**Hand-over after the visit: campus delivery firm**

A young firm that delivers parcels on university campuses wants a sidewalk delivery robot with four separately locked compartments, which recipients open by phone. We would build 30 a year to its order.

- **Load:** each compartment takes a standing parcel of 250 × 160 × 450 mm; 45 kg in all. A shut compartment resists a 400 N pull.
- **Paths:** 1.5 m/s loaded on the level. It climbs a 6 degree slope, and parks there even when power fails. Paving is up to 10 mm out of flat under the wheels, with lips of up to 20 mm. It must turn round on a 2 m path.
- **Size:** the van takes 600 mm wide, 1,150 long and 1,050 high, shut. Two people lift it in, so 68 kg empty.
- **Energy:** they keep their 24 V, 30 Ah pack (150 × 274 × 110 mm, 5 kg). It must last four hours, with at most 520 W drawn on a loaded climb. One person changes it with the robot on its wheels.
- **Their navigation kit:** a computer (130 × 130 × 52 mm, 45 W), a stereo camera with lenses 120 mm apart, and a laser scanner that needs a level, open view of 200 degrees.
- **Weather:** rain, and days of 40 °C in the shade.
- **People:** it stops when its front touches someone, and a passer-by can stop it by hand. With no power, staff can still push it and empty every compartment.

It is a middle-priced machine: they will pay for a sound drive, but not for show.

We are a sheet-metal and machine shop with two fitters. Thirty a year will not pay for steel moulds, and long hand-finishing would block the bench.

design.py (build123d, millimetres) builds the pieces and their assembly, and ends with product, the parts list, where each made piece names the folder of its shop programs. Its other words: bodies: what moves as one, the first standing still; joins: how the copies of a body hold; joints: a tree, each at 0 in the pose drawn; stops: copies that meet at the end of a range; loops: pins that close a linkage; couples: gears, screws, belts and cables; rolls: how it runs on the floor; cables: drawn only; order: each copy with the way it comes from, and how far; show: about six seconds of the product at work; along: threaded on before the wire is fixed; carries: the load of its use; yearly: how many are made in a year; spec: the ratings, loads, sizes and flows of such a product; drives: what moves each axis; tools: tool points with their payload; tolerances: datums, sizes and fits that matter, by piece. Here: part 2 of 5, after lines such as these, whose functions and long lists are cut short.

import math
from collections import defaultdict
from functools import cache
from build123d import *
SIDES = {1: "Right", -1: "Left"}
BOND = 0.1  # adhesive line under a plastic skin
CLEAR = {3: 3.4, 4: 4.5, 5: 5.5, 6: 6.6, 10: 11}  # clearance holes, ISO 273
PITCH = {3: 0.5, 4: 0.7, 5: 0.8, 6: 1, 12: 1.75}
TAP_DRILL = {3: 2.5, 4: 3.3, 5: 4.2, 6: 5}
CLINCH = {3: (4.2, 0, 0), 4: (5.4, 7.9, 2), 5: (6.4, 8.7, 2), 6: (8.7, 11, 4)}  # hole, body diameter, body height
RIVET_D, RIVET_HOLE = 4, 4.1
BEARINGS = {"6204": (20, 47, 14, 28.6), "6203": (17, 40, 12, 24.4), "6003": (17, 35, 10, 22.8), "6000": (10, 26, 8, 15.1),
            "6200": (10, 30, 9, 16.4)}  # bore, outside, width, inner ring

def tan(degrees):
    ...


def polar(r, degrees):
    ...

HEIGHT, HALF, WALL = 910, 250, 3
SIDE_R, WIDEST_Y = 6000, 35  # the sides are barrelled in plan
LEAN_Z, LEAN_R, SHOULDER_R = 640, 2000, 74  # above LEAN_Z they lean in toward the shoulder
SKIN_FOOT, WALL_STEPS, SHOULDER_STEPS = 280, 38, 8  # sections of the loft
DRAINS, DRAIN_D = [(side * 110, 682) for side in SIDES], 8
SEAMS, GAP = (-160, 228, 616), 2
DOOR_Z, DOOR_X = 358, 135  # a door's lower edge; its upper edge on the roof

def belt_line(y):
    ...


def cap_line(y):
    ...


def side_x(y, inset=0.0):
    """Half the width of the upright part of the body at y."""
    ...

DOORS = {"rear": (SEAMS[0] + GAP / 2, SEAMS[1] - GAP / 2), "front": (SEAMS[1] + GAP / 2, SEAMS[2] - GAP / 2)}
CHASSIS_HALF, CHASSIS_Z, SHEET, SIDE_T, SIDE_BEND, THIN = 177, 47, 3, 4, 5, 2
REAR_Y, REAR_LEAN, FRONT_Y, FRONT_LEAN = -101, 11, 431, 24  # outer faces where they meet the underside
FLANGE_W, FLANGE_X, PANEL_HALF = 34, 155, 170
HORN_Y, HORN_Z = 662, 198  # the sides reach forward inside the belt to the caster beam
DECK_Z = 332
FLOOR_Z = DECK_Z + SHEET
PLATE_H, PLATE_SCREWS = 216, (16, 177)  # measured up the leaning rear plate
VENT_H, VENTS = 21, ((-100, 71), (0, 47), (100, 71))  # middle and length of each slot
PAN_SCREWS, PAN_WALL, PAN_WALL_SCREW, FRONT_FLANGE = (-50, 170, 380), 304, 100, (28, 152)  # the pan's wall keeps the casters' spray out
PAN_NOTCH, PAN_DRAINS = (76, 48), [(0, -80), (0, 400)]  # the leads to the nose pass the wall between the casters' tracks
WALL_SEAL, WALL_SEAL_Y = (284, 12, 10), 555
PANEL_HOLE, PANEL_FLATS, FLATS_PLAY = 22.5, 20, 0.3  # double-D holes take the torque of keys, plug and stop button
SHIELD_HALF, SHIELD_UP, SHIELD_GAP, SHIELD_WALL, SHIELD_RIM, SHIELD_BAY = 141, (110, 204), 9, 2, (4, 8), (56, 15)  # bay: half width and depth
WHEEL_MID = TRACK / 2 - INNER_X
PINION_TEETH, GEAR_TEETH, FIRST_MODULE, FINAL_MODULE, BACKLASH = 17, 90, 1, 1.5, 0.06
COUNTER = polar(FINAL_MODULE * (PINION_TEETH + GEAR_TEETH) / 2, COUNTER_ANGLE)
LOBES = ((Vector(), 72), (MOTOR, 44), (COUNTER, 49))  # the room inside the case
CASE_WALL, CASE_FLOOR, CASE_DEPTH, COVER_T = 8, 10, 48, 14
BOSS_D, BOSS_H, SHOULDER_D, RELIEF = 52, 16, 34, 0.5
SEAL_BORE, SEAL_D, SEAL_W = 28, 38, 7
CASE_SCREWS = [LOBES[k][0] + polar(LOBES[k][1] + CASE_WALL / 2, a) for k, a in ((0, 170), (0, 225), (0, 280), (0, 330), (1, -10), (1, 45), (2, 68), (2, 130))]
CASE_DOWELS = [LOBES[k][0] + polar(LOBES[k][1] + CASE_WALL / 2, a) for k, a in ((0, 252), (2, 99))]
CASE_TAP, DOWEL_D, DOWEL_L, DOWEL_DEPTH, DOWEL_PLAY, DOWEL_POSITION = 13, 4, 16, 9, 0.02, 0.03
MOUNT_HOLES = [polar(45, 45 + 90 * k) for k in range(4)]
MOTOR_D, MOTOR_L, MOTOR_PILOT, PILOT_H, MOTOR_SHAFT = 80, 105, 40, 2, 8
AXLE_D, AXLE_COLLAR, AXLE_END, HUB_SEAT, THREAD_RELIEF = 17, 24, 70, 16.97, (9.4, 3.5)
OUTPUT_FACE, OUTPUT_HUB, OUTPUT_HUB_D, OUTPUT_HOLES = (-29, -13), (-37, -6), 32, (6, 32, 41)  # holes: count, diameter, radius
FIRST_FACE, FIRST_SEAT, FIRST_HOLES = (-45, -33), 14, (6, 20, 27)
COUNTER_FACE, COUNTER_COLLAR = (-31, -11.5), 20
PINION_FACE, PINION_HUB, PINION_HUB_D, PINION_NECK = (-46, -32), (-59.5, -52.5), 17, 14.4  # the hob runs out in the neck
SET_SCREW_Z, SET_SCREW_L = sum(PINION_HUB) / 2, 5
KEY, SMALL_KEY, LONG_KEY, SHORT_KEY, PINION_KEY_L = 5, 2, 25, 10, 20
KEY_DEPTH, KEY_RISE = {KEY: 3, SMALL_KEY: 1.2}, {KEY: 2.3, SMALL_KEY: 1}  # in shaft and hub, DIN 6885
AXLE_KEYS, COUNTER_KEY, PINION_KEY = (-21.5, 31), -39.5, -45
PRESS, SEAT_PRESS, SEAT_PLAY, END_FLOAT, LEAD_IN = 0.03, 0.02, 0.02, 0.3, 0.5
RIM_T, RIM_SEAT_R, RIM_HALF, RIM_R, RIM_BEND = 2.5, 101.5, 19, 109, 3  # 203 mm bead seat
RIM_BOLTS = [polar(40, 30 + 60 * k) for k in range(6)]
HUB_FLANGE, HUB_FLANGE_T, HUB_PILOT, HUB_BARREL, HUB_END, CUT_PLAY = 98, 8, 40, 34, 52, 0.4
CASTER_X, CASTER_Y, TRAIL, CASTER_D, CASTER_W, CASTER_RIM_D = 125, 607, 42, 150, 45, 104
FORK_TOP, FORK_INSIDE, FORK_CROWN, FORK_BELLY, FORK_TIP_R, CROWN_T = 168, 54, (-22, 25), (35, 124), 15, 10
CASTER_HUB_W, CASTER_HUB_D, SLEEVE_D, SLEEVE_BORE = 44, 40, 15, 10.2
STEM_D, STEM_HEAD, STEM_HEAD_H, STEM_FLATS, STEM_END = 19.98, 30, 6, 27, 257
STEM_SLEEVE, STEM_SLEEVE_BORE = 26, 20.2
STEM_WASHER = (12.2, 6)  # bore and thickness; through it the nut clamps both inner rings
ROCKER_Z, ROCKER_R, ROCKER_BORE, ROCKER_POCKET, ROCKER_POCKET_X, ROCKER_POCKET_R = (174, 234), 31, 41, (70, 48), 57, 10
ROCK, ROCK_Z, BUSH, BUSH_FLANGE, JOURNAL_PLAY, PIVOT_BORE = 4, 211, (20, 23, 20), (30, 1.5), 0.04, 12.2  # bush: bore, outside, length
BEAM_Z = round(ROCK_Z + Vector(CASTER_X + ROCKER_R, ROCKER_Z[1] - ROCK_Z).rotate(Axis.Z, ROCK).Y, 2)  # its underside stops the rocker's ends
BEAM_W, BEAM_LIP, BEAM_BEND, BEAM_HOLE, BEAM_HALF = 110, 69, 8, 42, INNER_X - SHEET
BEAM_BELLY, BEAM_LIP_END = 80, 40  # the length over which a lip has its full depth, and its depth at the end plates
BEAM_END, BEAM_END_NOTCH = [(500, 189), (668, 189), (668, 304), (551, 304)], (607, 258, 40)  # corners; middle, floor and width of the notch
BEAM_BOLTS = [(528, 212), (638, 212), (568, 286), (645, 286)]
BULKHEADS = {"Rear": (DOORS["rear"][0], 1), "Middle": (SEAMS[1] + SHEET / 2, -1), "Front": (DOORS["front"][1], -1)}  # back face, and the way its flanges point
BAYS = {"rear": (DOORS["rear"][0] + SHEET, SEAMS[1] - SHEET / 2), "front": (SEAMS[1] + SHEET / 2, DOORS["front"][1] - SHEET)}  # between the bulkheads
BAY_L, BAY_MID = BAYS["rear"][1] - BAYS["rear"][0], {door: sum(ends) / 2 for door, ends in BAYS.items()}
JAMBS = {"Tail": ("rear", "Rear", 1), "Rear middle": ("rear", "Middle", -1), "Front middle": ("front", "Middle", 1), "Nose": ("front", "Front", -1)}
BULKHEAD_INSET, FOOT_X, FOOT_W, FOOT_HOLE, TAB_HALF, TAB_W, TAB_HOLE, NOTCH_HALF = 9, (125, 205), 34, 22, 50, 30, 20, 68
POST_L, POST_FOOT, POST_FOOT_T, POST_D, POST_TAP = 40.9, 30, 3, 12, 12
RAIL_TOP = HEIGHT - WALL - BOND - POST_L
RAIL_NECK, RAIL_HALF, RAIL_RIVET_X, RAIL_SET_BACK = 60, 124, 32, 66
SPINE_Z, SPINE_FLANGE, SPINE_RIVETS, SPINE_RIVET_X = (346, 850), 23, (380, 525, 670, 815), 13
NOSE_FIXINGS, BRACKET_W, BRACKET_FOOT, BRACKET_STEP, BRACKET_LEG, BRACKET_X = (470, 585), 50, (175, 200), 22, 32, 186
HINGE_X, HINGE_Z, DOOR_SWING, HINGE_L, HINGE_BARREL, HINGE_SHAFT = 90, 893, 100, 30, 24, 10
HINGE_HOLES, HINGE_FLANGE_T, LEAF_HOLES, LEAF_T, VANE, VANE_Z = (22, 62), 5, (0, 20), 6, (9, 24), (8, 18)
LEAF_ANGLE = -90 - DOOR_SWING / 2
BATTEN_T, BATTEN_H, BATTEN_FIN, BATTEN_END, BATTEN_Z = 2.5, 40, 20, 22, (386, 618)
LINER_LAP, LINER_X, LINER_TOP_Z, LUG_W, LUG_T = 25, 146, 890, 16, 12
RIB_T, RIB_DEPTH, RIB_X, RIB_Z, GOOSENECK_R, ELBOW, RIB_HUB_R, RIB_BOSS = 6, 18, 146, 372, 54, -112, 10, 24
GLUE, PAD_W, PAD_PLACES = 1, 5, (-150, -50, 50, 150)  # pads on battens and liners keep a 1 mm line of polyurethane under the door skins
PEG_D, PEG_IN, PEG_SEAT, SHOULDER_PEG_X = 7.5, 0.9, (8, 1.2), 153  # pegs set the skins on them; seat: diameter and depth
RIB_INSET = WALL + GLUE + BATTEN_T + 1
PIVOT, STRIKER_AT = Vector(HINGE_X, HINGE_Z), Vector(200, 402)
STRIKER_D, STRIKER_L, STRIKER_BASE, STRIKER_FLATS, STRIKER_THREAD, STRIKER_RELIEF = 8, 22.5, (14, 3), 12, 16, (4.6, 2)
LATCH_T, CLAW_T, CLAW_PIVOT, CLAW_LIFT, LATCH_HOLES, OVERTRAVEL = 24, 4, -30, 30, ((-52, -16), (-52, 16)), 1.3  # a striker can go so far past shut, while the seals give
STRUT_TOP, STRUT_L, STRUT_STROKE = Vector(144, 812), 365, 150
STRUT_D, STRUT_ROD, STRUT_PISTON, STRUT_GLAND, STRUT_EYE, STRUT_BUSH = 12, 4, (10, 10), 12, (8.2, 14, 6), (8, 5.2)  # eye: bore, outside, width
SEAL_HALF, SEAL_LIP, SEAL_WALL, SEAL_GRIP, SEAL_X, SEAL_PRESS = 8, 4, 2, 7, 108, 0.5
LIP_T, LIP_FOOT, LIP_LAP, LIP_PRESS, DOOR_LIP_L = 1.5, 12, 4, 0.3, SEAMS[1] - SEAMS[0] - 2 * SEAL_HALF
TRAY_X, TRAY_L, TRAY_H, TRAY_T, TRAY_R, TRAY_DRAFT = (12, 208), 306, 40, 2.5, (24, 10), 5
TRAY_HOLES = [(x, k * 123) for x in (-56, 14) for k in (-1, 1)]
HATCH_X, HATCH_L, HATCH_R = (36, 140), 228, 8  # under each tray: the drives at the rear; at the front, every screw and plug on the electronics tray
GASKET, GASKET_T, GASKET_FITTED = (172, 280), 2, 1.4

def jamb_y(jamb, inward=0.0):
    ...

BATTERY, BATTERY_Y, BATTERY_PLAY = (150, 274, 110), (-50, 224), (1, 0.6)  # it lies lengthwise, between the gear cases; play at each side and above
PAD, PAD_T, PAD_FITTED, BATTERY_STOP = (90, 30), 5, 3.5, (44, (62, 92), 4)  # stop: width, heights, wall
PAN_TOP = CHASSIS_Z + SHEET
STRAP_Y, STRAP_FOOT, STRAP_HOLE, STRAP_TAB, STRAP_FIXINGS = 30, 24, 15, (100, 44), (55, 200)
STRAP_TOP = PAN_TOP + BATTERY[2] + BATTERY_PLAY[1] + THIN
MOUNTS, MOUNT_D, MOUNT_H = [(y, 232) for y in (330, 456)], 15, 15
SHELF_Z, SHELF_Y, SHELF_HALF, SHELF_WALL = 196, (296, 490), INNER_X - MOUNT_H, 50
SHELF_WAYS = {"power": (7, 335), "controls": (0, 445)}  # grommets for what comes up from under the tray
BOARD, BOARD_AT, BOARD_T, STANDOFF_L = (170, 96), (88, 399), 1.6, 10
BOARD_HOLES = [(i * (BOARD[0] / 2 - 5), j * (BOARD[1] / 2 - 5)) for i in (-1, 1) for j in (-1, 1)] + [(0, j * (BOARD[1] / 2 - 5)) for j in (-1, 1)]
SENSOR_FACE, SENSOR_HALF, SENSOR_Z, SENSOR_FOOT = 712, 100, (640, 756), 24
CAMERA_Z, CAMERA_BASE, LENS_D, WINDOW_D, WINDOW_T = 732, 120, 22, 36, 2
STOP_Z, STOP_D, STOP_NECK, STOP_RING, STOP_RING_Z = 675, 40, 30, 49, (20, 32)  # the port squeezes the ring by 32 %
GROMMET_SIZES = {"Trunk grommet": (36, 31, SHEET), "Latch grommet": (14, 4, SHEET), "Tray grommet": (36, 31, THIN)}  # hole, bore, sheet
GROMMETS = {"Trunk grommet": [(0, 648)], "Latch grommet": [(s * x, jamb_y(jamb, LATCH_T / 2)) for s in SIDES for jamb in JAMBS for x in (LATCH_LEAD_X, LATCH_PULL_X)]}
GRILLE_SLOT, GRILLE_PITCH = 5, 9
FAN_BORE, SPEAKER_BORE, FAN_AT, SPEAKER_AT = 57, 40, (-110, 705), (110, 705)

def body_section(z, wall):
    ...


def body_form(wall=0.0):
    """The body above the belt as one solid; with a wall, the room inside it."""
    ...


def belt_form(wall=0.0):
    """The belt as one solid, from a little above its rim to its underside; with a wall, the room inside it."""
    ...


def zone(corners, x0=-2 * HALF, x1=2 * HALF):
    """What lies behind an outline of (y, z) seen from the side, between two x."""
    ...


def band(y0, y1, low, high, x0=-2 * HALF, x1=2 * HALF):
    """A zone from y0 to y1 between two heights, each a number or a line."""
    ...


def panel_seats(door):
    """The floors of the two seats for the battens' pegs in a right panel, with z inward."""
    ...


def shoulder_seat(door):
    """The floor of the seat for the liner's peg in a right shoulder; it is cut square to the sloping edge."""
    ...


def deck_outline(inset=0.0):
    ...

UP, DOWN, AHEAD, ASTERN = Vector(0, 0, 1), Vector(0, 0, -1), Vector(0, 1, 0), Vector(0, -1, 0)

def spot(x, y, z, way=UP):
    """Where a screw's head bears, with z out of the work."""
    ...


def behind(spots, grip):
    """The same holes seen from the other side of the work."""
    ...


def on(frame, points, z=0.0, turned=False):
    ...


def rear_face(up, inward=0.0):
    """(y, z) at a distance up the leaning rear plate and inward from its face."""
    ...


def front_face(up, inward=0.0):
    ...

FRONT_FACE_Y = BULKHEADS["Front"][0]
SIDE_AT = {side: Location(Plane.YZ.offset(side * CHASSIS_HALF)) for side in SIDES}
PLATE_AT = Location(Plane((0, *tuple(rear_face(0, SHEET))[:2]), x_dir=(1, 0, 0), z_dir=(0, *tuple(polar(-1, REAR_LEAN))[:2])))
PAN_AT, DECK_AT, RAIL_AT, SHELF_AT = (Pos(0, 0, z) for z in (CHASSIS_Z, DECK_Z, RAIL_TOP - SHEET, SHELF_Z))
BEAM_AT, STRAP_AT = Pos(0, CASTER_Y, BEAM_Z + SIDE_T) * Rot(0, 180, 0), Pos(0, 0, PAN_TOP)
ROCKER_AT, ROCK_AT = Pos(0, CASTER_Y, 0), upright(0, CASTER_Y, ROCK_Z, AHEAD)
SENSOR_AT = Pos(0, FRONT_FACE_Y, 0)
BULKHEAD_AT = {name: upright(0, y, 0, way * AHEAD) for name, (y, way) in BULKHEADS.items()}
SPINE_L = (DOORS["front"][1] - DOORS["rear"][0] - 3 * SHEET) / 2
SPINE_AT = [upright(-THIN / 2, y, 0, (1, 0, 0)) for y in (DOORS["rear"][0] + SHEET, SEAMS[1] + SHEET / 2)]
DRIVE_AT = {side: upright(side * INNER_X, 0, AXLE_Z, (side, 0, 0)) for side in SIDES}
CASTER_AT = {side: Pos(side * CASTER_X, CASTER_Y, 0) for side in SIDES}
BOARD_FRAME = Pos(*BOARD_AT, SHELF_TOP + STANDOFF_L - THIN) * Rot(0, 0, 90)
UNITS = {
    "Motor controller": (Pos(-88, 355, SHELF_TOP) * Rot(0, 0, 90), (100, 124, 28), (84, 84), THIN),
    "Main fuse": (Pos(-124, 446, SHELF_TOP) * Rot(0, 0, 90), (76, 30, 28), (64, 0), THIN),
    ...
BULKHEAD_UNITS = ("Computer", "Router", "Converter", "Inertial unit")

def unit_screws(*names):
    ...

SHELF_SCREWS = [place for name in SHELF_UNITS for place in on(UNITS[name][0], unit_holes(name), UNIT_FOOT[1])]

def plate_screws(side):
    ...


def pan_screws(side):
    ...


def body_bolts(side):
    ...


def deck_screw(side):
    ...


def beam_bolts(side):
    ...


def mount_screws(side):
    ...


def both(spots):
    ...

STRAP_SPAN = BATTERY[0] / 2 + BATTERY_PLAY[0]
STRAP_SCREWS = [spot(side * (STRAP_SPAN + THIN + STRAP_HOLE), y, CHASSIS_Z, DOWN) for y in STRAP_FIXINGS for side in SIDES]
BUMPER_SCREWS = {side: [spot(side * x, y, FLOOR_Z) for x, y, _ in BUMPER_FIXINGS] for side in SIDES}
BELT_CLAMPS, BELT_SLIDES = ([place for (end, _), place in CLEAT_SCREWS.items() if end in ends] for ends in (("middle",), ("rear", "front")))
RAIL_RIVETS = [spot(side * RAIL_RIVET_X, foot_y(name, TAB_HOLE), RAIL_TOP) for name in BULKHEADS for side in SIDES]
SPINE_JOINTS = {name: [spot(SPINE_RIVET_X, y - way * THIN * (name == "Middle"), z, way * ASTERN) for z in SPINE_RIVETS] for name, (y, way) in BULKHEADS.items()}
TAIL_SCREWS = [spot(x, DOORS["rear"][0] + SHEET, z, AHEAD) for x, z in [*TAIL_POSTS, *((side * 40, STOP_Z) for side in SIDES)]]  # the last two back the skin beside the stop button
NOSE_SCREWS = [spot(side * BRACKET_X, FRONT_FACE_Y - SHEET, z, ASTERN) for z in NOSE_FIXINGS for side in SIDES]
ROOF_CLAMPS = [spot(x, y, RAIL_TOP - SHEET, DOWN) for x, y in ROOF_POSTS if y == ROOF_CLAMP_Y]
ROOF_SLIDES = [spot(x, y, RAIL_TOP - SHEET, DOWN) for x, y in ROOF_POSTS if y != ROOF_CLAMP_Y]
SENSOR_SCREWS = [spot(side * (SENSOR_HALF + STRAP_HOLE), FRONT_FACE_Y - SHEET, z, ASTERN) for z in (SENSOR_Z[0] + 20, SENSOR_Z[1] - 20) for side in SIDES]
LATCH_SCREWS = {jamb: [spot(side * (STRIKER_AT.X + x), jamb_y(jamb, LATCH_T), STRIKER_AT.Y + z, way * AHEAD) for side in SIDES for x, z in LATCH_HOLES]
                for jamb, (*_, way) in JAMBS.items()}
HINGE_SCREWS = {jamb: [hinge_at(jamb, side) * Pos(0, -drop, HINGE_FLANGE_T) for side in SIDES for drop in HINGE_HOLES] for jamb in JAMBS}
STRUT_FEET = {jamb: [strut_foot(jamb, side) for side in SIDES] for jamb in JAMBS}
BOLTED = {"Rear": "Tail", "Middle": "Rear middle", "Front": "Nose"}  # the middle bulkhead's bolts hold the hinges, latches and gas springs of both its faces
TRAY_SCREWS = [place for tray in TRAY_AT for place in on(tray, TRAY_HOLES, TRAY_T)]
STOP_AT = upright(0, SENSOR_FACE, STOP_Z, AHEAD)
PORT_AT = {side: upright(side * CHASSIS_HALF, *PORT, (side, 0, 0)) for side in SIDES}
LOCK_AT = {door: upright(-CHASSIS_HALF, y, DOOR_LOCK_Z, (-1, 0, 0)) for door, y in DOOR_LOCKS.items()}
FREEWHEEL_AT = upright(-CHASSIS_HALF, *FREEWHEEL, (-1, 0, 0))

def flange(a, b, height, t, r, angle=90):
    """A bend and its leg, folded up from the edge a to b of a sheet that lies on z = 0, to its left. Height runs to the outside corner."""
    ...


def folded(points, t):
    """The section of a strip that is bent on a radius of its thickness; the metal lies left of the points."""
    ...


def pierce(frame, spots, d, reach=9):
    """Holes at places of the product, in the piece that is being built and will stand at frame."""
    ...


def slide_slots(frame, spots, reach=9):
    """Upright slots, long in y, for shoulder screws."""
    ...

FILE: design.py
def panel_holes(frame, spots, reach=9):
    """Double-D holes."""
    with BuildPart(mode=Mode.PRIVATE) as hole:
        Cylinder(PANEL_HOLE / 2, 2 * reach)
        Box(PANEL_FLATS + FLATS_PLAY, 2 * PANEL_HOLE, 2 * reach, mode=Mode.INTERSECT)
    add([frame.inverse() * place * hole.part for place in spots], mode=Mode.SUBTRACT)


def outline_of(points):
    return Face(Wire.make_polygon([Vector(p) for p in points]))


@cache
def make_chassis_side(side):
    tangent = SIDE_T + SIDE_BEND
    inward, low, high = SHEET + tangent, PAN_TOP + tangent, DECK_Z - tangent
    slant = lambda z: (FRONT_Y - inward / polar(1, FRONT_LEAN).X + (z - CHASSIS_Z) * tan(FRONT_LEAN), z)
    heel, ear, tail = rear_face(3, inward), rear_face(PLATE_H + 40, inward), DOORS["rear"][0]
    with BuildPart() as plate:
        extrude(outline_of([heel, (heel.X + 12, heel.Y), (heel.X + 12, low), slant(low), slant(HORN_Z), (HORN_Y, HORN_Z), (HORN_Y, high), (tail, high), (tail, ear.Y),
                            ear]), SIDE_T, dir=UP)
        for a, b in ((rear_face(PLATE_H + 30, inward), heel), ((heel.X + 20, low), (slant(low)[0] - 8, low)), [front_face(up, inward) for up in FRONT_FLANGE],
                     ((HORN_Y, high), (tail, high))):
            add(flange(a, b, FLANGE_W, SIDE_T, SIDE_BEND))
        frame = SIDE_AT[-1]
        pierce(frame, [DRIVE_AT[-1]], BOSS_D + 0.3)
        pierce(frame, on(DRIVE_AT[-1], MOUNT_HOLES), CLEAR[6])
        panel_holes(frame, [PORT_AT[-1], *([*LOCK_AT.values(), FREEWHEEL_AT] if side < 0 else [])])
        pierce(frame, mount_screws(-1), CLEAR[4])
        pierce(frame, beam_bolts(-1), CLEAR[10])
        pierce(frame, plate_screws(-1) + pan_screws(-1), CLINCH[5][0])
        pierce(frame, body_bolts(-1) + deck_screw(-1), CLINCH[6][0], 12)
        if side > 0:
            mirror(about=Plane.XY, mode=Mode.REPLACE)
    return plate.part


@cache
def make_rear_plate():
    with BuildPart() as plate:
        with BuildSketch():
            with Locations((0, PLATE_H / 2)):
                RectangleRounded(2 * PANEL_HALF, PLATE_H, 3)
            for x, length in VENTS:
                with Locations((x, PLATE_SCREWS[1])):
                    SlotOverall(length, VENT_H, mode=Mode.SUBTRACT)
        extrude(amount=SHEET)
        pierce(PLATE_AT, both(plate_screws), CLEAR[5])
    return plate.part


@cache
def make_splash_shield():
    # Bonded behind the rear plate's slots and open only below, where air comes in and water runs out; its bay holds the rear sensor
    # Pads at the corners of its rim keep a line of polyurethane, which gives as it grows against the plate
    (low, high), (end, top), (bay, depth), hanging = SHIELD_UP, SHIELD_RIM, SHIELD_BAY, (Align.CENTER, Align.MIN, Align.MAX)
    with BuildPart() as shield:
        with Locations((0, low, -GLUE)):
            Box(2 * SHIELD_HALF, high - low, SHIELD_GAP + SHIELD_WALL - GLUE, align=hanging)
            Box(2 * (bay + SHIELD_WALL), high - low, depth + SHEET - GLUE, align=hanging)
        with Locations((0, low - top)):
            Box(2 * (SHIELD_HALF - end), high - low, SHIELD_GAP, align=hanging, mode=Mode.SUBTRACT)
            Box(2 * bay, high - low, depth, align=hanging, mode=Mode.SUBTRACT)
        with BuildSketch(Plane.XY.offset(-GLUE)), Locations((0, (low + high) / 2)), GridLocations(2 * SHIELD_HALF - end, high - low - PAD_W, 2, 2):
            Rectangle(end, PAD_W)
        extrude(amount=GLUE - BOND)
        pierce(PLATE_AT, unit_screws("Rear sensor"), CLEAR[4])
    return shield.part


@cache
def make_battery_stop():
    # Bonded to the rear plate, whose screws press the battery into its pad through it
    width, (low, high), wall = BATTERY_STOP
    plate = lambda z, inward: (REAR_Y - (z - CHASSIS_Z) * tan(REAR_LEAN) + (SHEET + inward) / polar(1, REAR_LEAN).X, z)
    with BuildPart() as stop:
        for inset, mode in ((0, Mode.ADD), (wall, Mode.SUBTRACT)):
            z0, z1, y = low + inset, high - inset, BATTERY_Y[0] - inset
            add(zone([plate(z0, BOND + inset), (y, z0), (y, z1), plate(z1, BOND + inset)], -width / 2, width / 2), mode=mode)
    return stop.part


@cache
def make_belly_pan():
    # Closes the chassis below and ahead, and the battery slides on it
    rear, bend = REAR_Y + SHEET + 1, FRONT_Y - 2 * SHEET * tan((90 - FRONT_LEAN) / 2)
    with BuildPart() as pan:
        with Locations((0, rear)):
            Box(2 * PANEL_HALF, bend - rear, SHEET, align=(Align.CENTER, Align.MIN, Align.MIN))
        add(flange((PANEL_HALF, bend), (-PANEL_HALF, bend), PAN_WALL, SHEET, SHEET, 90 - FRONT_LEAN))
        pierce(PAN_AT, both(pan_screws) + STRAP_SCREWS, CLEAR[5])
        pierce(PAN_AT, on(PAN_AT, PAN_DRAINS), DRAIN_D)
        with BuildSketch(Plane((0, *tuple(front_face(PAN_WALL) - Vector(0, CHASSIS_Z))[:2]), x_dir=(1, 0, 0), z_dir=(0, *tuple(polar(-1, -FRONT_LEAN))[:2]))):
            RectangleRounded(PAN_NOTCH[0], 2 * PAN_NOTCH[1], 6)
        extrude(amount=SHEET + 1, both=True, mode=Mode.SUBTRACT)
    return pan.part


@cache
def make_wall_seal():
    # Sponge under the deck, which the top of the pan's wall presses into
    with BuildPart() as seal:
        Box(*WALL_SEAL, align=(Align.CENTER, Align.CENTER, Align.MIN))
    return seal.part


@cache
def make_caster_beam():
    # Spans the chassis inside the belt, lips down; the rocker hangs between them
    y = BEAM_W / 2 - SIDE_T - BEAM_BEND
    with BuildPart() as beam:
        Box(2 * BEAM_HALF, 2 * y, SIDE_T, align=(Align.CENTER, Align.CENTER, Align.MIN))
        for k in (1, -1):
            add(flange((k * BEAM_HALF, k * y), (-k * BEAM_HALF, k * y), BEAM_LIP, SIDE_T, BEAM_BEND))
        with BuildSketch(Plane.XZ):  # the lips are deepest at the pivot, where a caster's blow bends and twists the beam
            Polygon((BEAM_BELLY / 2, BEAM_LIP), (BEAM_HALF, BEAM_LIP_END), (BEAM_HALF, BEAM_LIP), align=None)
            mirror(about=Plane.YZ)
        extrude(amount=BEAM_W, both=True, mode=Mode.SUBTRACT)
        pierce(BEAM_AT, both(lambda side: on(CASTER_AT[side], [(0, 0)], BEAM_Z)), BEAM_HOLE)
        pierce(BEAM_AT, [ROCK_AT], PIVOT_BORE, BEAM_W)
    return beam.part


@cache
def make_beam_end():
    # A fillet weld joins it to the caster beam all round; four M10 bolts spread a kerb's blow over the chassis side
    y, z, width = BEAM_END_NOTCH
    with BuildPart() as plate:
        with BuildSketch() as outline:
            Polygon(*BEAM_END, align=None)
            fillet(outline.vertices(), 6)
            SlotCenterPoint((y, z + 2 * width), (y, z + width / 2), width, mode=Mode.SUBTRACT)
            with Locations(*BEAM_BOLTS):
                Circle(CLEAR[10] / 2, mode=Mode.SUBTRACT)
        extrude(amount=SHEET)
    return plate.part


@cache
def make_fork_leg():
    """Seen from the side, with the swivel on y; a corner weld joins it to the crown."""
    axle, top, straight = Vector(-TRAIL, CASTER_D / 2), FORK_TOP - SIDE_T, FORK_TOP - 21
    with BuildPart() as leg:
        with BuildSketch() as outline:
            with BuildLine():
                tip = CenterArc(axle, FORK_TIP_R, 162, 148)
                Polyline(tip @ 1, FORK_BELLY, (FORK_CROWN[1], straight), (FORK_CROWN[1], top), (FORK_CROWN[0], top), (FORK_CROWN[0], straight), tip @ 0)
            make_face()
            fillet(outline.vertices().sort_by(Axis.X)[-1], 22)
            with Locations(axle):
                Circle((BEARINGS["6200"][0] + CUT_PLAY) / 2, mode=Mode.SUBTRACT)
        extrude(amount=SIDE_T)
    return leg.part


@cache
def make_fork_crown():
    # The stem's nut clamps it between head and collar
    with BuildPart() as crown:
        with BuildSketch():
            with Locations((0, sum(FORK_CROWN) / 2)):
                Rectangle(FORK_INSIDE, FORK_CROWN[1] - FORK_CROWN[0])
            Circle((BEARINGS["6204"][0] + CUT_PLAY) / 2, mode=Mode.SUBTRACT)
        extrude(amount=CROWN_T)
    return crown.part


@cache
def make_deck():
    # The floor of the compartments and the lid of the chassis
    with BuildPart() as deck:
        extrude(deck_outline(), SHEET, dir=UP)
        pierce(DECK_AT, both(body_bolts) + both(deck_screw), CLEAR[6])
        pierce(DECK_AT, BELT_CLAMPS, CLEAR[5])
        slide_slots(DECK_AT, BELT_SLIDES + both(BUMPER_SCREWS.get))
        pierce(DECK_AT, TRAY_SCREWS, CLINCH[5][0])
        pierce(DECK_AT, unit_screws("Scanner", "Fan", "Speaker"), CLEAR[4])
        for name, points in GROMMETS.items():
            pierce(DECK_AT, on(DECK_AT, points), GROMMET_SIZES[name][0])
        with BuildSketch():  # hatches under the trays; grilles under the fan and the speaker
            with Locations(*((side * sum(HATCH_X) / 2, y) for side in SIDES for y in BAY_MID.values())):
                RectangleRounded(HATCH_X[1] - HATCH_X[0], HATCH_L, HATCH_R)
            for d, (x, y) in ((FAN_BORE, FAN_AT), (SPEAKER_BORE, SPEAKER_AT)):
                rows = d // GRILLE_PITCH
                for offset in ((k - (rows - 1) / 2) * GRILLE_PITCH for k in range(rows)):
                    with Locations((x, y + offset)):
                        SlotOverall(round(math.sqrt(d * d - 4 * offset * offset)) - 2, GRILLE_SLOT)
        extrude(amount=SHEET, mode=Mode.SUBTRACT)
    return deck.part


def skin_x(ys, wall, z):
    """The least half width of the body between the planes ys, a wall inside the skin."""
    arcs = [arc for arc in body_section(z, wall).edges().filter_by(GeomType.CIRCLE) if arc.center().X > 1]
    return min(arc.arc_center.X + math.sqrt(arc.radius ** 2 - (y - arc.arc_center.Y) ** 2) for y in ys for arc in arcs if ((arc @ 0).Y - y) * ((arc @ 1).Y - y) <= 0)


@cache
def half_section(ys, wall, low):
    """What is left of the body's right half between the planes ys, a wall inside the skin, above low; x across and y up."""
    shoulder = HEIGHT - SHOULDER_R
    levels = [LEAN_Z + (shoulder - LEAN_Z) * k / 8 for k in range(8)] + [shoulder + polar(SHOULDER_R - wall, 90 * k / SHOULDER_STEPS).Y for k in range(SHOULDER_STEPS + 1)]
    points = [(skin_x(ys, wall, z), z) for z in levels]
    corners = [points[-1], (0, levels[-1]), (0, low), (points[0][0], low), points[0]]
    return Face(Wire([Edge.make_spline([Vector(p) for p in points], tangents=[(0, 1), (-1, 0)]), *map(Edge.make_line, corners, corners[1:])]))


@cache
def make_bulkhead(name):
    # Stands across the body on two feet; it carries hinges and latches, and the roof rail on a tab
    y, way = BULKHEADS[name]
    low, notch, frame = FLOOR_Z + 2 * SHEET, RAIL_TOP - 3 * SHEET, BULKHEAD_AT[name]
    half = half_section((y, y + way * SHEET), BULKHEAD_INSET, low)
    with BuildPart() as plate:
        with BuildSketch():
            add(half)
            mirror(about=Plane.YZ)
            with Locations((0, notch)):
                Rectangle(2 * NOTCH_HALF, 100, align=(Align.CENTER, Align.MIN), mode=Mode.SUBTRACT)
        extrude(amount=SHEET)
        add(flange((TAB_HALF, notch), (-TAB_HALF, notch), TAB_W, SHEET, SHEET))
        for a, b in (FOOT_X, (-FOOT_X[1], -FOOT_X[0])):
            add(flange((a, low), (b, low), FOOT_W, SHEET, SHEET))
        pierce(frame, both(body_bolts), CLEAR[6])
        pierce(frame, RAIL_RIVETS + SPINE_JOINTS[name], RIVET_HOLE)
        pierce(frame, BELT_CLAMPS + TAIL_SCREWS + NOSE_SCREWS + SENSOR_SCREWS, CLEAR[5])
        slide_slots(frame, BELT_SLIDES)
        fixings = [place for places in (LATCH_SCREWS, HINGE_SCREWS, STRUT_FEET) for place in places[BOLTED[name]]]
        pierce(frame, fixings, CLEAR[5] if name == "Middle" else CLINCH[5][0], LATCH_T + 9)
        pierce(frame, unit_screws(*BULKHEAD_UNITS), CLEAR[4])
    return plate.part


@cache
def make_spine():
    # Parts the left compartment from the right
    with BuildPart() as spine:
        with BuildSketch(Plane.XZ.offset(-SPINE_Z[0])):
            add(folded([(0, SPINE_FLANGE), (0, 0), (SPINE_L, 0), (SPINE_L, SPINE_FLANGE)], THIN))
        extrude(amount=SPINE_Z[1] - SPINE_Z[0], dir=AHEAD)
        pierce(SPINE_AT[0], SPINE_JOINTS["Rear"] + SPINE_JOINTS["Middle"], RIVET_HOLE)
    return spine.part


@cache
def make_roof_rail():
    # Carries the roof, whose edges lie on its flanges; it narrows where the goosenecks swing past
    first, last = DOORS["rear"][0], DOORS["front"][1]
    with BuildPart() as rail:
        with BuildSketch() as plate:
            with Locations((0, (first + last) / 2)):
                Rectangle(2 * RAIL_NECK, last - first)
            with Locations(*((0, y) for y in BAY_MID.values())):
                Rectangle(2 * RAIL_HALF, BAY_L - 2 * RAIL_SET_BACK)
            fillet(plate.vertices().filter_by(lambda corner: abs(corner.X) < RAIL_HALF - 1), 3)
        extrude(amount=SHEET)
        for y0, y1 in BAYS.values():
            for side in SIDES:
                a, b = ((side * RAIL_HALF, y) for y in (y0 + RAIL_SET_BACK, y1 - RAIL_SET_BACK)[::side])
                add(flange(a, b, POST_L - LIP_T + SHEET, SHEET, SHEET))
        pierce(RAIL_AT, RAIL_RIVETS, RIVET_HOLE)
        pierce(RAIL_AT, ROOF_CLAMPS, CLEAR[5])
        slide_slots(RAIL_AT, ROOF_SLIDES)
        pierce(RAIL_AT, unit_screws("Antenna"), CLEAR[4])
    return rail.part


def hat(half, height, foot):
    return folded([(-half - THIN - foot, 0), (-half, 0), (-half, height), (half, height), (half, 0), (half + THIN + foot, 0)], THIN)


@cache
def make_battery_strap():
    # A tunnel that the battery slides into from behind, up to the pad on its tab
    end, (width, high) = BATTERY_Y[1] + PAD_FITTED - THIN, STRAP_TAB
    with BuildPart() as strap:
        extrude(Plane.XZ.offset(-STRAP_Y) * hat(STRAP_SPAN, STRAP_TOP - THIN - PAN_TOP, STRAP_FOOT), end - STRAP_Y, dir=AHEAD)
        add(Pos(0, 0, STRAP_TOP - PAN_TOP) * Rot(180, 0, 0) * flange((-width / 2, -end), (width / 2, -end), high, THIN, THIN))
        pierce(STRAP_AT, STRAP_SCREWS, CLINCH[5][0])
    return strap.part


@cache
def make_electronics_tray():
    # Hangs between the chassis sides on four rubber mounts, 150 above the pan; its walls keep splashes off
    x, y0, y1 = SHELF_HALF - 2 * THIN, SHELF_Y[0] + 2 * THIN, SHELF_Y[1] - 2 * THIN
    corners = [Vector(x, y0), Vector(x, y1), Vector(-x, y1), Vector(-x, y0)]
    with BuildPart() as tray:
        extrude(outline_of(corners), THIN, dir=UP)
        for a, b in zip(corners, corners[1:] + corners[:1]):
            relief = (b - a).normalized() * THIN
            add(flange(a + relief, b - relief, SHELF_WALL, THIN, THIN))
        pierce(SHELF_AT, behind(both(mount_screws), SIDE_T + MOUNT_H), CLEAR[4])
        pierce(SHELF_AT, SHELF_SCREWS, CLINCH[4][0])
        pierce(SHELF_AT, on(SHELF_AT, SHELF_WAYS.values()), GROMMET_SIZES["Tray grommet"][0])
        pierce(SHELF_AT, on(BOARD_FRAME, BOARD_HOLES), CLINCH[3][0], 2 * STANDOFF_L)
    return tray.part


@cache
def make_sensor_bracket():
    # Holds the camera and the stop button behind the nose
    with BuildPart() as bracket:
        extrude(Pos(0, 0, SENSOR_Z[0]) * hat(SENSOR_HALF - THIN, SENSOR_FACE - THIN - FRONT_FACE_Y, SENSOR_FOOT), SENSOR_Z[1] - SENSOR_Z[0], dir=UP)
        pierce(SENSOR_AT, SENSOR_SCREWS, CLINCH[5][0])
        pierce(SENSOR_AT, unit_screws("Camera"), CLEAR[4])
        pierce(SENSOR_AT, on(UNITS["Camera"][0], [(side * CAMERA_BASE / 2, 0) for side in SIDES]), PANEL_HOLE)
        panel_holes(SENSOR_AT, [STOP_AT])
    return bracket.part


@cache
def make_nose_bracket():
    # Its foot is screwed to the front bulkhead; its leg steps past the seam's seal, and is bonded to the nose shell
    leg = [(side_x(FRONT_FACE_Y + y, WALL + BOND), y) for y in (BRACKET_STEP, BRACKET_STEP + BRACKET_LEG)]
    with BuildPart() as bracket:
        extrude(folded([*((x, 0) for x in BRACKET_FOOT), *leg], THIN), BRACKET_W / 2, both=True)
        pierce(Location(), [spot(BRACKET_X, 0, 0, AHEAD)], CLINCH[5][0])
    return bracket.part


def rib_faces(jamb):
    return jamb_y(jamb, HINGE_L), jamb_y(jamb, HINGE_L + RIB_T)


def door_jambs(door):
    return [jamb for jamb in JAMBS if JAMBS[jamb][0] == door]


RIB_HOLES = [PIVOT + polar(r, LEAF_ANGLE) for r in LEAF_HOLES]


@cache
def lug_holes(jamb):
    """Where a rib is screwed to the two battens, and twice to the liner."""
    ys = rib_faces(jamb)
    return [Vector(round(skin_x(ys, RIB_INSET + RIB_DEPTH / 2, z), 1), z) for z in (*BATTEN_Z, round(cap_line(ys[1]) - LINER_LAP / 2), LINER_TOP_Z)]


@cache
def make_rib(jamb):
    # Follows the inside of a door, with x across and y up; its gooseneck lifts the door clear of the roof
    ys, neck = rib_faces(jamb), GOOSENECK_R + RIB_DEPTH / 2
    outer, holes = half_section(ys, RIB_INSET, RIB_Z), lug_holes(jamb)
    with BuildPart() as rib:
        with BuildSketch():
            with Locations((RIB_X, 0)):
                Rectangle(HALF, HEIGHT, align=Align.MIN)
            add(half_section(ys, RIB_INSET + RIB_DEPTH, RIB_Z - 1), mode=Mode.SUBTRACT)
            SlotArc(Edge.make_three_point_arc(*(PIVOT + polar(neck, a) for a in (ELBOW, -40, 25))), RIB_DEPTH)
            SlotCenterPoint(PIVOT + polar(neck / 2 - 1, ELBOW), PIVOT, RIB_DEPTH - 0.5)
            SlotCenterPoint((RIB_HOLES[0] + RIB_HOLES[1]) / 2, RIB_HOLES[1], RIB_DEPTH)
            with Locations(PIVOT):
                Circle(RIB_HUB_R)
            SlotCenterPoint(STRIKER_AT + Vector(30, 0), STRIKER_AT, RIB_BOSS)
            SlotCenterPoint(STRUT_TOP + (PIVOT - STRUT_TOP).normalized() * RIB_BOSS / 2, STRUT_TOP, RIB_BOSS)  # the ear for the gas spring
            add(outer, mode=Mode.INTERSECT)
            for points, d in (([STRIKER_AT, *RIB_HOLES], CLEAR[6]), (holes, CLEAR[5]), ([STRUT_TOP], CLINCH[5][0])):
                for point in points:
                    with Locations(point):
                        Circle(d / 2, mode=Mode.SUBTRACT)
        extrude(amount=RIB_T / 2, both=True)
        # the inside corners at both ends of the neck, and at the ear
        ends = PIVOT + polar(GOOSENECK_R, ELBOW + 9), *(PIVOT + polar(GOOSENECK_R + RIB_DEPTH, angle) for angle in (-10, -47, -66))
        fillet([rib.edges().filter_by(Axis.Z).sort_by_distance(end)[0] for end in ends], 4)
    return rib.part

@cache
def lug(jamb, x, z, toward):
    """A block against the inner face of a rib, with the bore for an insert; it runs out toward the skin."""
    with BuildPart() as block:
        with BuildSketch(Plane.XZ.offset(-rib_faces(jamb)[1])):
            SlotCenterPoint(Vector(x, z) + polar(RIB_DEPTH / 2, toward), (x, z), LUG_W)
            with Locations((x, z)):
                Circle(3, mode=Mode.SUBTRACT)
        extrude(amount=LUG_T, dir=AHEAD * JAMBS[jamb][2])
    return block.part


def batten_ends(door):
    return BAYS[door][0] + BATTEN_END, BAYS[door][1] - BATTEN_END


def pad_ends(door):
    return [(BAY_MID[door] + y - PAD_W / 2, BAY_MID[door] + y + PAD_W / 2) for y in PAD_PLACES]


def peg(seat):
    """A chamfered peg that reaches into a skin's seat, on the piece that is being built."""
    tip = PEG_SEAT[1] - PEG_IN
    with BuildPart(mode=Mode.PRIVATE) as pin:
        revolve(turned(stepped(tip, (PEG_D, PEG_SEAT[1] + GLUE + BATTEN_T / 2), edge=0.3)))
    add(seat * pin.part)


@cache
def make_batten(door):
    # Screwed between a door's ribs; the panel is bonded over its whole face, 130 cm2, which is blasted and primed. It lies about z = 0
    jambs, inside = door_jambs(door), lambda depth: Pos(HALF - SIDE_R, WIDEST_Y, -BATTEN_H) * Solid.make_cylinder(SIDE_R - depth, 2 * BATTEN_H).rotate(Axis.Z, 180)
    with BuildPart() as batten:
        add(band(*batten_ends(door), -BATTEN_H / 2, BATTEN_H / 2, DOOR_X, HALF))
        add(inside(WALL + GLUE + BATTEN_T), mode=Mode.SUBTRACT)
        with BuildPart():  # a fin from lug to lug
            add(band(*(jamb_y(jamb, HINGE_L + RIB_T + LUG_T) for jamb in jambs), -BATTEN_T / 2, BATTEN_T / 2, DOOR_X, HALF))
            add(inside(BATTEN_FIN), mode=Mode.SUBTRACT)
        for jamb in jambs:
            add(lug(jamb, lug_holes(jamb)[0].X, 0, 0))
        add(inside(WALL + GLUE), mode=Mode.INTERSECT)
        with BuildPart():
            add([band(*ends, -BATTEN_H / 2, BATTEN_H / 2, DOOR_X, HALF) for ends in pad_ends(door)])
            add(inside(WALL + GLUE + 1), mode=Mode.SUBTRACT)
            add(inside(WALL + BOND), mode=Mode.INTERSECT)
        peg(Pos(0, 0, -BATTEN_Z[0]) * panel_seats(door)[0])
    return batten.part


@cache
def make_liner(door, side):
    # Screwed between a door's ribs; it backs the whole shoulder, and laps the top of the panel. Its face is blasted and primed
    across = lambda ends: band(*ends, lambda y: cap_line(y) - LINER_LAP, HEIGHT + 9, LINER_X, HALF + 9)
    with BuildPart() as liner:
        add(across(batten_ends(door)))
        add(body_form(WALL + GLUE + BATTEN_T), mode=Mode.SUBTRACT)
        for jamb in door_jambs(door):
            for hole, toward in zip(lug_holes(jamb)[2:], (0, 65)):
                add(lug(jamb, hole.X, hole.Y, toward))
        add(body_form(WALL + GLUE), mode=Mode.INTERSECT)
        with BuildPart():
            add([across(ends) for ends in pad_ends(door)])
            add(body_form(WALL + GLUE + 1), mode=Mode.SUBTRACT)
            add(body_form(WALL + BOND), mode=Mode.INTERSECT)
        peg(shoulder_seat(door))
        if side < 0:
            mirror(about=Plane.YZ, mode=Mode.REPLACE)
    return liner.part


@cache
def make_jamb_seal(name, side):
    # Pushed over a bulkhead's edge. A hollow bead presses on the skin at each side of the seam, and the gutter between them drains past the deck
    (y, way), seam = BULKHEADS[name], SEAMS[list(BULKHEADS).index(name)]
    faces, floor = (y, y + way * SHEET), BULKHEAD_INSET - SEAL_WALL / 2
    grip = (floor, BULKHEAD_INSET + SEAL_GRIP)
    strips = [(seam - SEAL_HALF, 2 * SEAL_HALF, (BULKHEAD_INSET - SEAL_WALL, BULKHEAD_INSET), HALF), (min(faces) - SEAL_WALL, SEAL_WALL, grip, HALF),
              (max(faces), SEAL_WALL, grip, HALF), (seam - SEAL_HALF, SEAL_LIP, (1, floor), HALF), (seam + SEAL_HALF - SEAL_LIP, SEAL_LIP, (1, floor), HALF),
              (seam - SEAL_HALF, 2 * SEAL_HALF, (1, floor), SEAL_LIP)]  # floor, grip, beads, and a plug in the upper end
    with BuildPart() as seal:
        for start, width, (outer, inner), reach in strips:
            with BuildSketch(Plane.XZ.offset(-start)):
                with Locations((SEAL_X, 0)):
                    Rectangle(reach, HEIGHT, align=Align.MIN)
                add(half_section(faces, outer, FLOOR_Z), mode=Mode.INTERSECT)
                add(half_section(faces, inner, FLOOR_Z - 1), mode=Mode.SUBTRACT)
            extrude(amount=width, dir=AHEAD)
        add(body_form(WALL - SEAL_PRESS), mode=Mode.INTERSECT)  # free, the beads stand 2 proud; they are drawn flattened
        if belt_line(seam) > FLOOR_Z:  # at the tail its foot lies against the belt, which draws in
            add(band(seam - 2 * SEAL_HALF, seam + 2 * SEAL_HALF, DECK_Z, belt_line, DOOR_X, HALF) - belt_form(WALL - SEAL_PRESS), mode=Mode.SUBTRACT)
        if side < 0:
            mirror(about=Plane.YZ, mode=Mode.REPLACE)
    return seal.part


@cache
def make_stop_ring():
    # Soft sponge between the stop button's neck and its port
    with BuildPart() as ring:
        with BuildSketch():
            Circle(STOP_RING / 2)
            Circle(STOP_NECK / 2, mode=Mode.SUBTRACT)
        extrude(amount=STOP_RING_Z[1] - STOP_RING_Z[0])
    return ring.part


def tray_form(wall):
    """A cargo tray as one solid, which runs on above the rim; with a wall, the room inside it."""
    draw = TRAY_H * tan(TRAY_DRAFT) + wall * (1 - tan(TRAY_DRAFT))
    with BuildPart() as form:
        for z, more in ((wall, 0), (TRAY_H + 10, (TRAY_H + 10 - wall) * tan(TRAY_DRAFT))):
            with BuildSketch(Plane.XY.offset(z)):
                RectangleRounded(TRAY_X[1] - TRAY_X[0] - 2 * (draw - more), TRAY_L - 2 * (draw - more), TRAY_R[0] - draw + more)
        loft(ruled=True)
        fillet(form.edges().group_by(Axis.Z)[0], TRAY_R[1] - wall)
    return form.part


@cache
def make_cargo_tray():
    # Lines a compartment's floor and covers its hatch; its holes let it grow in the sun
    outer, inner = tray_form(0), tray_form(TRAY_T)
    with BuildPart() as tray:
        add(outer)
        split(bisect_by=Plane.XY.offset(TRAY_H), keep=Keep.BOTTOM)
        add(inner, mode=Mode.SUBTRACT)
        pierce(Location(), on(Location(), TRAY_HOLES), CLEAR[6])
    return tray.part


@cache
def make_hatch_gasket():
    # Sponge round a hatch, which the tray's four screws squeeze by 30 %
    with BuildPart() as gasket:
        with BuildSketch():
            RectangleRounded(*GASKET, TRAY_R[1])
            with Locations(((sum(HATCH_X) - sum(TRAY_X)) / 2, 0)):
                RectangleRounded(HATCH_X[1] - HATCH_X[0], HATCH_L, HATCH_R, mode=Mode.SUBTRACT)
            with Locations(*TRAY_HOLES):
                Circle(CLEAR[5] / 2, mode=Mode.SUBTRACT)
        extrude(amount=GASKET_T)
    return gasket.part


@cache
def make_battery_pad():
    with BuildPart() as pad:
        with BuildSketch():
            RectangleRounded(*PAD, 8)
        extrude(amount=PAD_T)
    return pad.part


@cache
def make_interface_board():
    # Makes a steady 24 V, precharges the motor controller, and switches brakes, latches, lamps and contactor
    with BuildPart() as board:
        with BuildSketch():
            Rectangle(*BOARD)
            with Locations(*BOARD_HOLES):
                Circle(1.6, mode=Mode.SUBTRACT)
        extrude(amount=BOARD_T)
    return board.part


# ======== Turned pieces and gears; the axis is z
def stepped(start, *steps, inside=False, edge=LEAD_IN):
    """The (r, z) outline of steps (diameter, end), outside or inside, with each projecting corner chamfered."""
    way, points = (-1 if inside else 1), []
    radii = [None, *(d / 2 for d, _ in steps), None]
    for k, (_, end) in enumerate(steps):
        r = radii[k + 1]
        for z, other, along in ((start, radii[k], 1), (end, radii[k + 2], -1)):
            proud = other is None or way * (r - other) > edge + 0.05
            points += [(r - way * edge, z), (r, z + along * edge)][::along] if proud else [(r, z)]
        start = end
    return points


def turned(outside, inside=None):
    """The section to revolve, between an outer and an inner outline."""
    inside = inside or [(0, outside[0][1]), (0, outside[-1][1])]
    return Plane.XZ * outline_of(outside + inside[::-1])


def tapped(places, size, depth):
    """Blind tapped holes, drilled three pitches deeper, in the piece that is being built."""
    with Locations(*places):
        for d, length in ((size, depth), (TAP_DRILL[size], depth + 3 * PITCH[size])):
            Cylinder(d / 2, length, align=(Align.CENTER, Align.CENTER, Align.MAX), mode=Mode.SUBTRACT)


def toothed(module, teeth):
    """Involute teeth of 20 degrees, one of them on x."""
    pitch = module * teeth / 2
    base, root, tip = pitch * polar(1, 20).X, pitch - 1.25 * module, pitch + module
    involute = lambda r: math.degrees(math.tan(a := math.acos(min(base / r, 1))) - a)
    half = lambda r: math.degrees((math.pi * module / 2 - BACKLASH) / 2 / pitch) + involute(pitch) - involute(r)
    low, arcs = max(base, root), 1 + (base > root)
    radii, edges = [low + (tip - low) * (k / 2 / arcs) ** arcs for k in range(2 * arcs + 1)], []
    for at in (360 * k / teeth for k in range(teeth)):
        for way in (-1, 1):
            flank = [polar(r, at + way * half(r)) for r in radii]
            edges += [Edge.make_three_point_arc(*flank[k:k + 3]) for k in range(0, 2 * arcs, 2)]
            edges += [Edge.make_line(polar(root, at + way * half(low)), flank[0])] if base > root else []
        edges += [Edge.make_line(*(polar(tip, at + way * half(tip)) for way in (-1, 1))),
                  Edge.make_line(polar(root, at + half(low)), polar(root, at + 360 / teeth - half(low)))]
    return Face(Wire(edges))


def seat_d(bearing, tight=False):
    """N7 grips the outer ring that locates a shaft; in H7 the other one floats."""
    return BEARINGS[bearing][1] + (-SEAT_PRESS if tight else SEAT_PLAY)


def tip_d(module, teeth):
    return module * (teeth + 2)


def cut_teeth(module, teeth, face):
    blank = Face(Wire.make_circle(tip_d(module, teeth) / 2 + 1), [toothed(module, teeth).outer_wire()])
    extrude(Pos(0, 0, face[0]) * blank, face[1] - face[0], dir=UP, mode=Mode.SUBTRACT)


def broach_keyway(bore, width=KEY):
    Box(bore / 2 + KEY_RISE[width], width, 400, align=(Align.MIN, Align.CENTER, Align.CENTER), mode=Mode.SUBTRACT)


def key_at(shaft, z, width=KEY):
    """On the floor of a keyseat, with x along the shaft."""
    return Location(Plane((shaft / 2 - KEY_DEPTH[width], 0, z), x_dir=UP, z_dir=(1, 0, 0)))


@cache
def make_key(length, width=KEY):
    with BuildPart() as key:
        with BuildSketch():
            SlotOverall(length, width)
        extrude(amount=width)
    return key.part


def lightening(holes):
    count, _, r = holes
    return [polar(r, (k + 0.5) * 360 / count) for k in range(count)]


OUTER_BEARING_Z = OUTPUT_HUB[1]
HUB_START = OUTER_BEARING_Z + BEARINGS["6203"][2]
RIM_BACK = WHEEL_MID - RIM_T
SEAT_6204, SEAT_6003, SEAT_6000 = (BEARINGS[size][2] for size in ("6204", "6003", "6000"))
STEM_SHOULDER, AXLE_SHOULDER = ROCKER_Z[1] - 1, HUB_END - 4
SPACER_L = (FORK_INSIDE - CASTER_HUB_W) / 2
COLLAR_Z, COLLAR_L = ROCKER_R + BUSH_FLANGE[1] + END_FLOAT / 2, BEAM_W / 2 - SIDE_T
EYE_Z = (HINGE_L - STRUT_EYE[2]) / 2 - 0.2, (HINGE_L + STRUT_EYE[2]) / 2 + 0.2  # a gas spring lies midway between bulkhead and rib
SLEEVES = {"Stem collar": (STEM_SLEEVE, STEM_SLEEVE_BORE, ROCKER_Z[0] - FORK_TOP), "Stem sleeve": (STEM_SLEEVE, STEM_SLEEVE_BORE, ROCKER_Z[1] - ROCKER_Z[0] - 2 * SEAT_6204),
           "Stem washer": (STEM_SLEEVE, *STEM_WASHER), "Caster spacer": (SLEEVE_D, SLEEVE_BORE, SPACER_L), "Caster sleeve": (SLEEVE_D, SLEEVE_BORE, CASTER_HUB_W - 2 * BEARINGS["6200"][2])}
OUTLINES = {
    "Axle": (stepped(-CASE_DEPTH - SEAT_6003, (AXLE_D, -CASE_DEPTH), (AXLE_COLLAR, OUTPUT_HUB[0]), (AXLE_D, HUB_START), (HUB_SEAT, AXLE_SHOULDER),
                     (THREAD_RELIEF[0], AXLE_SHOULDER + THREAD_RELIEF[1]), (12, AXLE_END)),),
    "Countershaft": (stepped(-CASE_DEPTH - SEAT_6000, (10, -CASE_DEPTH), (FIRST_SEAT + PRESS, FIRST_FACE[1]), (COUNTER_COLLAR, COUNTER_FACE[0]),
                             (tip_d(FINAL_MODULE, PINION_TEETH), COUNTER_FACE[1]), (FIRST_SEAT, -CASE_FLOOR), (10, SEAT_6000 - CASE_FLOOR)),),
    "Output gear": (stepped(OUTPUT_HUB[0], (OUTPUT_HUB_D, OUTPUT_FACE[0]), (tip_d(FINAL_MODULE, GEAR_TEETH), OUTPUT_FACE[1]), (OUTPUT_HUB_D, OUTPUT_HUB[1] - 1),
                            (AXLE_COLLAR, OUTPUT_HUB[1]), edge=0.3), stepped(OUTPUT_HUB[0], (AXLE_D, OUTPUT_HUB[1]), inside=True)),
    "First gear": (stepped(FIRST_FACE[0], (tip_d(FIRST_MODULE, GEAR_TEETH), FIRST_FACE[1]), edge=0.3), stepped(FIRST_FACE[0], (FIRST_SEAT, FIRST_FACE[1]), inside=True)),
    "Motor pinion": (stepped(PINION_HUB[0], (PINION_HUB_D, PINION_HUB[1]), (PINION_NECK, PINION_FACE[0]), (tip_d(FIRST_MODULE, PINION_TEETH), PINION_FACE[1]), edge=0.3),
                     stepped(PINION_HUB[0], (MOTOR_SHAFT, PINION_FACE[1]), inside=True)),
    "Wheel hub": (stepped(HUB_START, (AXLE_COLLAR, HUB_START + 1.5), (SEAL_BORE, BOSS_H + 3), (HUB_BARREL, RIM_BACK - HUB_FLANGE_T), (HUB_FLANGE, RIM_BACK),
                          (HUB_PILOT - CUT_PLAY, HUB_END)), stepped(HUB_START, (AXLE_D, HUB_END), inside=True)),
    "Pivot collar": (stepped(0, (BUSH[0] - JOURNAL_PLAY, COLLAR_Z), (BUSH_FLANGE[0], COLLAR_L)), stepped(0, (PIVOT_BORE, COLLAR_L), inside=True)),
    "Strut bush": (stepped(0, (STRUT_EYE[1], EYE_Z[0]), (STRUT_BUSH[0], EYE_Z[1]), edge=0.3), stepped(0, (STRUT_BUSH[1], EYE_Z[1]), inside=True, edge=0.3)),
    "Caster stem": (stepped(FORK_TOP - CROWN_T - STEM_HEAD_H, (STEM_HEAD, FORK_TOP - CROWN_T), (STEM_D, STEM_SHOULDER),
                            (THREAD_RELIEF[0], STEM_SHOULDER + THREAD_RELIEF[1]), (12, STEM_END)),),
    "Bonding post": (stepped(0, (POST_FOOT, POST_FOOT_T), (POST_D, POST_L)),),
    "Striker": (stepped(-STRIKER_THREAD, (6, -STRIKER_RELIEF[1]), (STRIKER_RELIEF[0], 0), STRIKER_BASE, (STRIKER_D, STRIKER_L), edge=0.4),),
    **{name: (stepped(0, (d, length), edge=0.3), stepped(0, (bore, length), inside=True, edge=0.3)) for name, (d, bore, length) in SLEEVES.items()},
}


@cache
def make_axle():
    # One nut clamps hub, bearing and gear against its collar; keyseats to DIN 6885
    with BuildPart() as axle:
        revolve(turned(*OUTLINES["Axle"]))
        with Locations(*(key_at(AXLE_D, z) for z in AXLE_KEYS)):
            add(make_key(LONG_KEY), mode=Mode.SUBTRACT)
    return axle.part


@cache
def make_countershaft():
    # Carries the first gear, and has the final pinion cut on it
    with BuildPart() as shaft:
        revolve(turned(*OUTLINES["Countershaft"]))
        cut_teeth(FINAL_MODULE, PINION_TEETH, COUNTER_FACE)
        with Locations(key_at(FIRST_SEAT, COUNTER_KEY)):
            add(make_key(SHORT_KEY), mode=Mode.SUBTRACT)
    return shaft.part


def gear_wheel(name, module, face, bore, holes):
    with BuildPart() as gear:
        revolve(turned(*OUTLINES[name]))
        with Locations(*lightening(holes)):
            Hole(holes[1] / 2, 2 * CASE_DEPTH)
        broach_keyway(bore)
        cut_teeth(module, GEAR_TEETH, face)
    return gear.part


@cache
def make_output_gear():
    return gear_wheel("Output gear", FINAL_MODULE, OUTPUT_FACE, AXLE_D, OUTPUT_HOLES)


@cache
def make_first_gear():
    return gear_wheel("First gear", FIRST_MODULE, FIRST_FACE, FIRST_SEAT, FIRST_HOLES)


@cache
def make_motor_pinion():
    # A key carries the torque, at 27 MPa on the motor's peak; a set screw only holds it endwise
    with BuildPart() as pinion:
        revolve(turned(*OUTLINES["Motor pinion"]))
        cut_teeth(FIRST_MODULE, PINION_TEETH, PINION_FACE)
        broach_keyway(MOTOR_SHAFT, SMALL_KEY)
        pierce(Location(), [spot(0, PINION_HUB_D / 2, SET_SCREW_Z, AHEAD)], 4, PINION_HUB_D / 2)
    return pinion.part


@cache
def make_wheel_hub():
    # The lip seal runs on its neck, and its pilot centres the rim
    with BuildPart() as hub:
        revolve(turned(*OUTLINES["Wheel hub"]))
        pierce(Location(), on(Location(), RIM_BOLTS, RIM_BACK), 6)
        broach_keyway(AXLE_D)
    return hub.part


@cache
def make_rocker():
    # Each end seats a caster's two 6204 bearings, 46 apart; two bushes are pressed into its middle
    low, high = ROCKER_Z
    seats = stepped(low, (seat_d("6204", True), low + SEAT_6204), (ROCKER_BORE, high - SEAT_6204 - END_FLOAT), (seat_d("6204"), high), inside=True, edge=LEAD_IN)
    with BuildPart() as rocker:
        with BuildSketch(Plane.XY.offset(low)):
            SlotCenterToCenter(2 * CASTER_X, 2 * ROCKER_R)
            with GridLocations(2 * ROCKER_POCKET_X, 0, 2, 1):
                RectangleRounded(*ROCKER_POCKET, ROCKER_POCKET_R, mode=Mode.SUBTRACT)
        extrude(amount=high - low)
        for side in SIDES:
            revolve(Pos(side * CASTER_X, 0, 0) * turned(seats), Axis((side * CASTER_X, 0, 0), UP), mode=Mode.SUBTRACT)
        bore = Pos(0, 0, ROCK_Z) * Rot(90, 0, 0) * turned(stepped(-ROCKER_R, (BUSH[1], ROCKER_R), inside=True))
        revolve(bore, Axis((0, 0, ROCK_Z), AHEAD), mode=Mode.SUBTRACT)
    return rocker.part


def spanner_flats(across, z0, z1):
    with Locations(*((side * (across / 2 + 5), 0, (z0 + z1) / 2) for side in SIDES)):
        Box(10, 40, z1 - z0, mode=Mode.SUBTRACT)


@cache
def make_caster_stem():
    with BuildPart() as stem:
        revolve(turned(*OUTLINES["Caster stem"]))
        spanner_flats(STEM_FLATS, 0, FORK_TOP)
    return stem.part


@cache
def make_striker():
    # Stands on a door's rib, held by a locknut; a latch's claw falls over it
    with BuildPart() as striker:
        revolve(turned(*OUTLINES["Striker"]))
        spanner_flats(STRIKER_FLATS, 0, STRIKER_L)
    return striker.part


@cache
def make_sleeve(name):
    with BuildPart() as sleeve:
        revolve(turned(*OUTLINES[name]))
    return sleeve.part


@cache
def make_bonding_post():
    # Its foot is bonded under a skin, which a screw then holds from inside
    with BuildPart() as post:
        revolve(turned(*OUTLINES["Bonding post"]))
        tapped([Pos(0, 0, POST_L)], 5, POST_TAP)
    return post.part


def lobed(more):
    """The outline of the gear case, round its three shafts, grown by more."""
    def square_to(a, b):
        (p, r), (q, s) = a, b
        return (q - p).normalized().rotate(Axis.Z, -math.degrees(math.acos((r - s) / (q - p).length)))

    ways, edges = [square_to(a, b) for a, b in zip(LOBES, LOBES[1:] + LOBES[:1])], []
    for k, (centre, r) in enumerate(LOBES):
        before, after, (other, s) = ways[k - 1], ways[k], LOBES[(k + 1) % len(LOBES)]
        middle = (after - before).cross(UP).normalized()
        edges += [Edge.make_three_point_arc(*(centre + way * (r + more) for way in (before, middle, after))),
                  Edge.make_line(centre + after * (r + more), other + after * (s + more))]
    return Face(Wire(edges))


def bearing_seat(centre, mouth, way, bearing, depth, tight=False):
    """A blind seat with a lead-in, and a relief behind the inner ring, in the piece that is being built."""
    r, floor = seat_d(bearing, tight) / 2, mouth + way * depth
    points = [(0, mouth), (r + LEAD_IN, mouth), (r, mouth + way * LEAD_IN), (r, floor), (relief_d(bearing) / 2, floor), (relief_d(bearing) / 2, floor + way * RELIEF),
              (0, floor + way * RELIEF)]
    revolve(Pos(centre) * Plane.XZ.location * outline_of(points), Axis(centre, UP), mode=Mode.SUBTRACT)


def relief_d(bearing):
    return BEARINGS[bearing][1] - 6


@cache
def make_gear_case():
    # Its boss centres it in the chassis side and seats the 6203 bearing and the lip seal
    with BuildPart() as case:
        extrude(lobed(CASE_WALL), CASE_DEPTH, dir=DOWN)
        extrude(Pos(0, 0, -CASE_FLOOR) * lobed(0), CASE_DEPTH, dir=DOWN, mode=Mode.SUBTRACT)
        revolve(turned([(BOSS_D / 2, 0), (BOSS_D / 2, BOSS_H - LEAD_IN), (BOSS_D / 2 - LEAD_IN, BOSS_H)]))
        bearing_seat(Vector(), -CASE_FLOOR, 1, "6203", HUB_START + CASE_FLOOR, True)
        revolve(turned([(SHOULDER_D / 2, 0), (SHOULDER_D / 2, BOSS_H - SEAL_W), (SEAL_D / 2, BOSS_H - SEAL_W), (SEAL_D / 2, BOSS_H - LEAD_IN),
                        (SEAL_D / 2 + LEAD_IN, BOSS_H)]), mode=Mode.SUBTRACT)
        bearing_seat(COUNTER, -CASE_FLOOR, 1, "6000", SEAT_6000)
        pierce(Location(), on(Location(), MOUNT_HOLES), 6, CASE_FLOOR)
        tapped(on(Location(), CASE_SCREWS, -CASE_DEPTH, True), 4, CASE_TAP)
        pierce(Location(), on(Location(), CASE_DOWELS, -CASE_DEPTH), DOWEL_D, DOWEL_DEPTH)
    return case.part
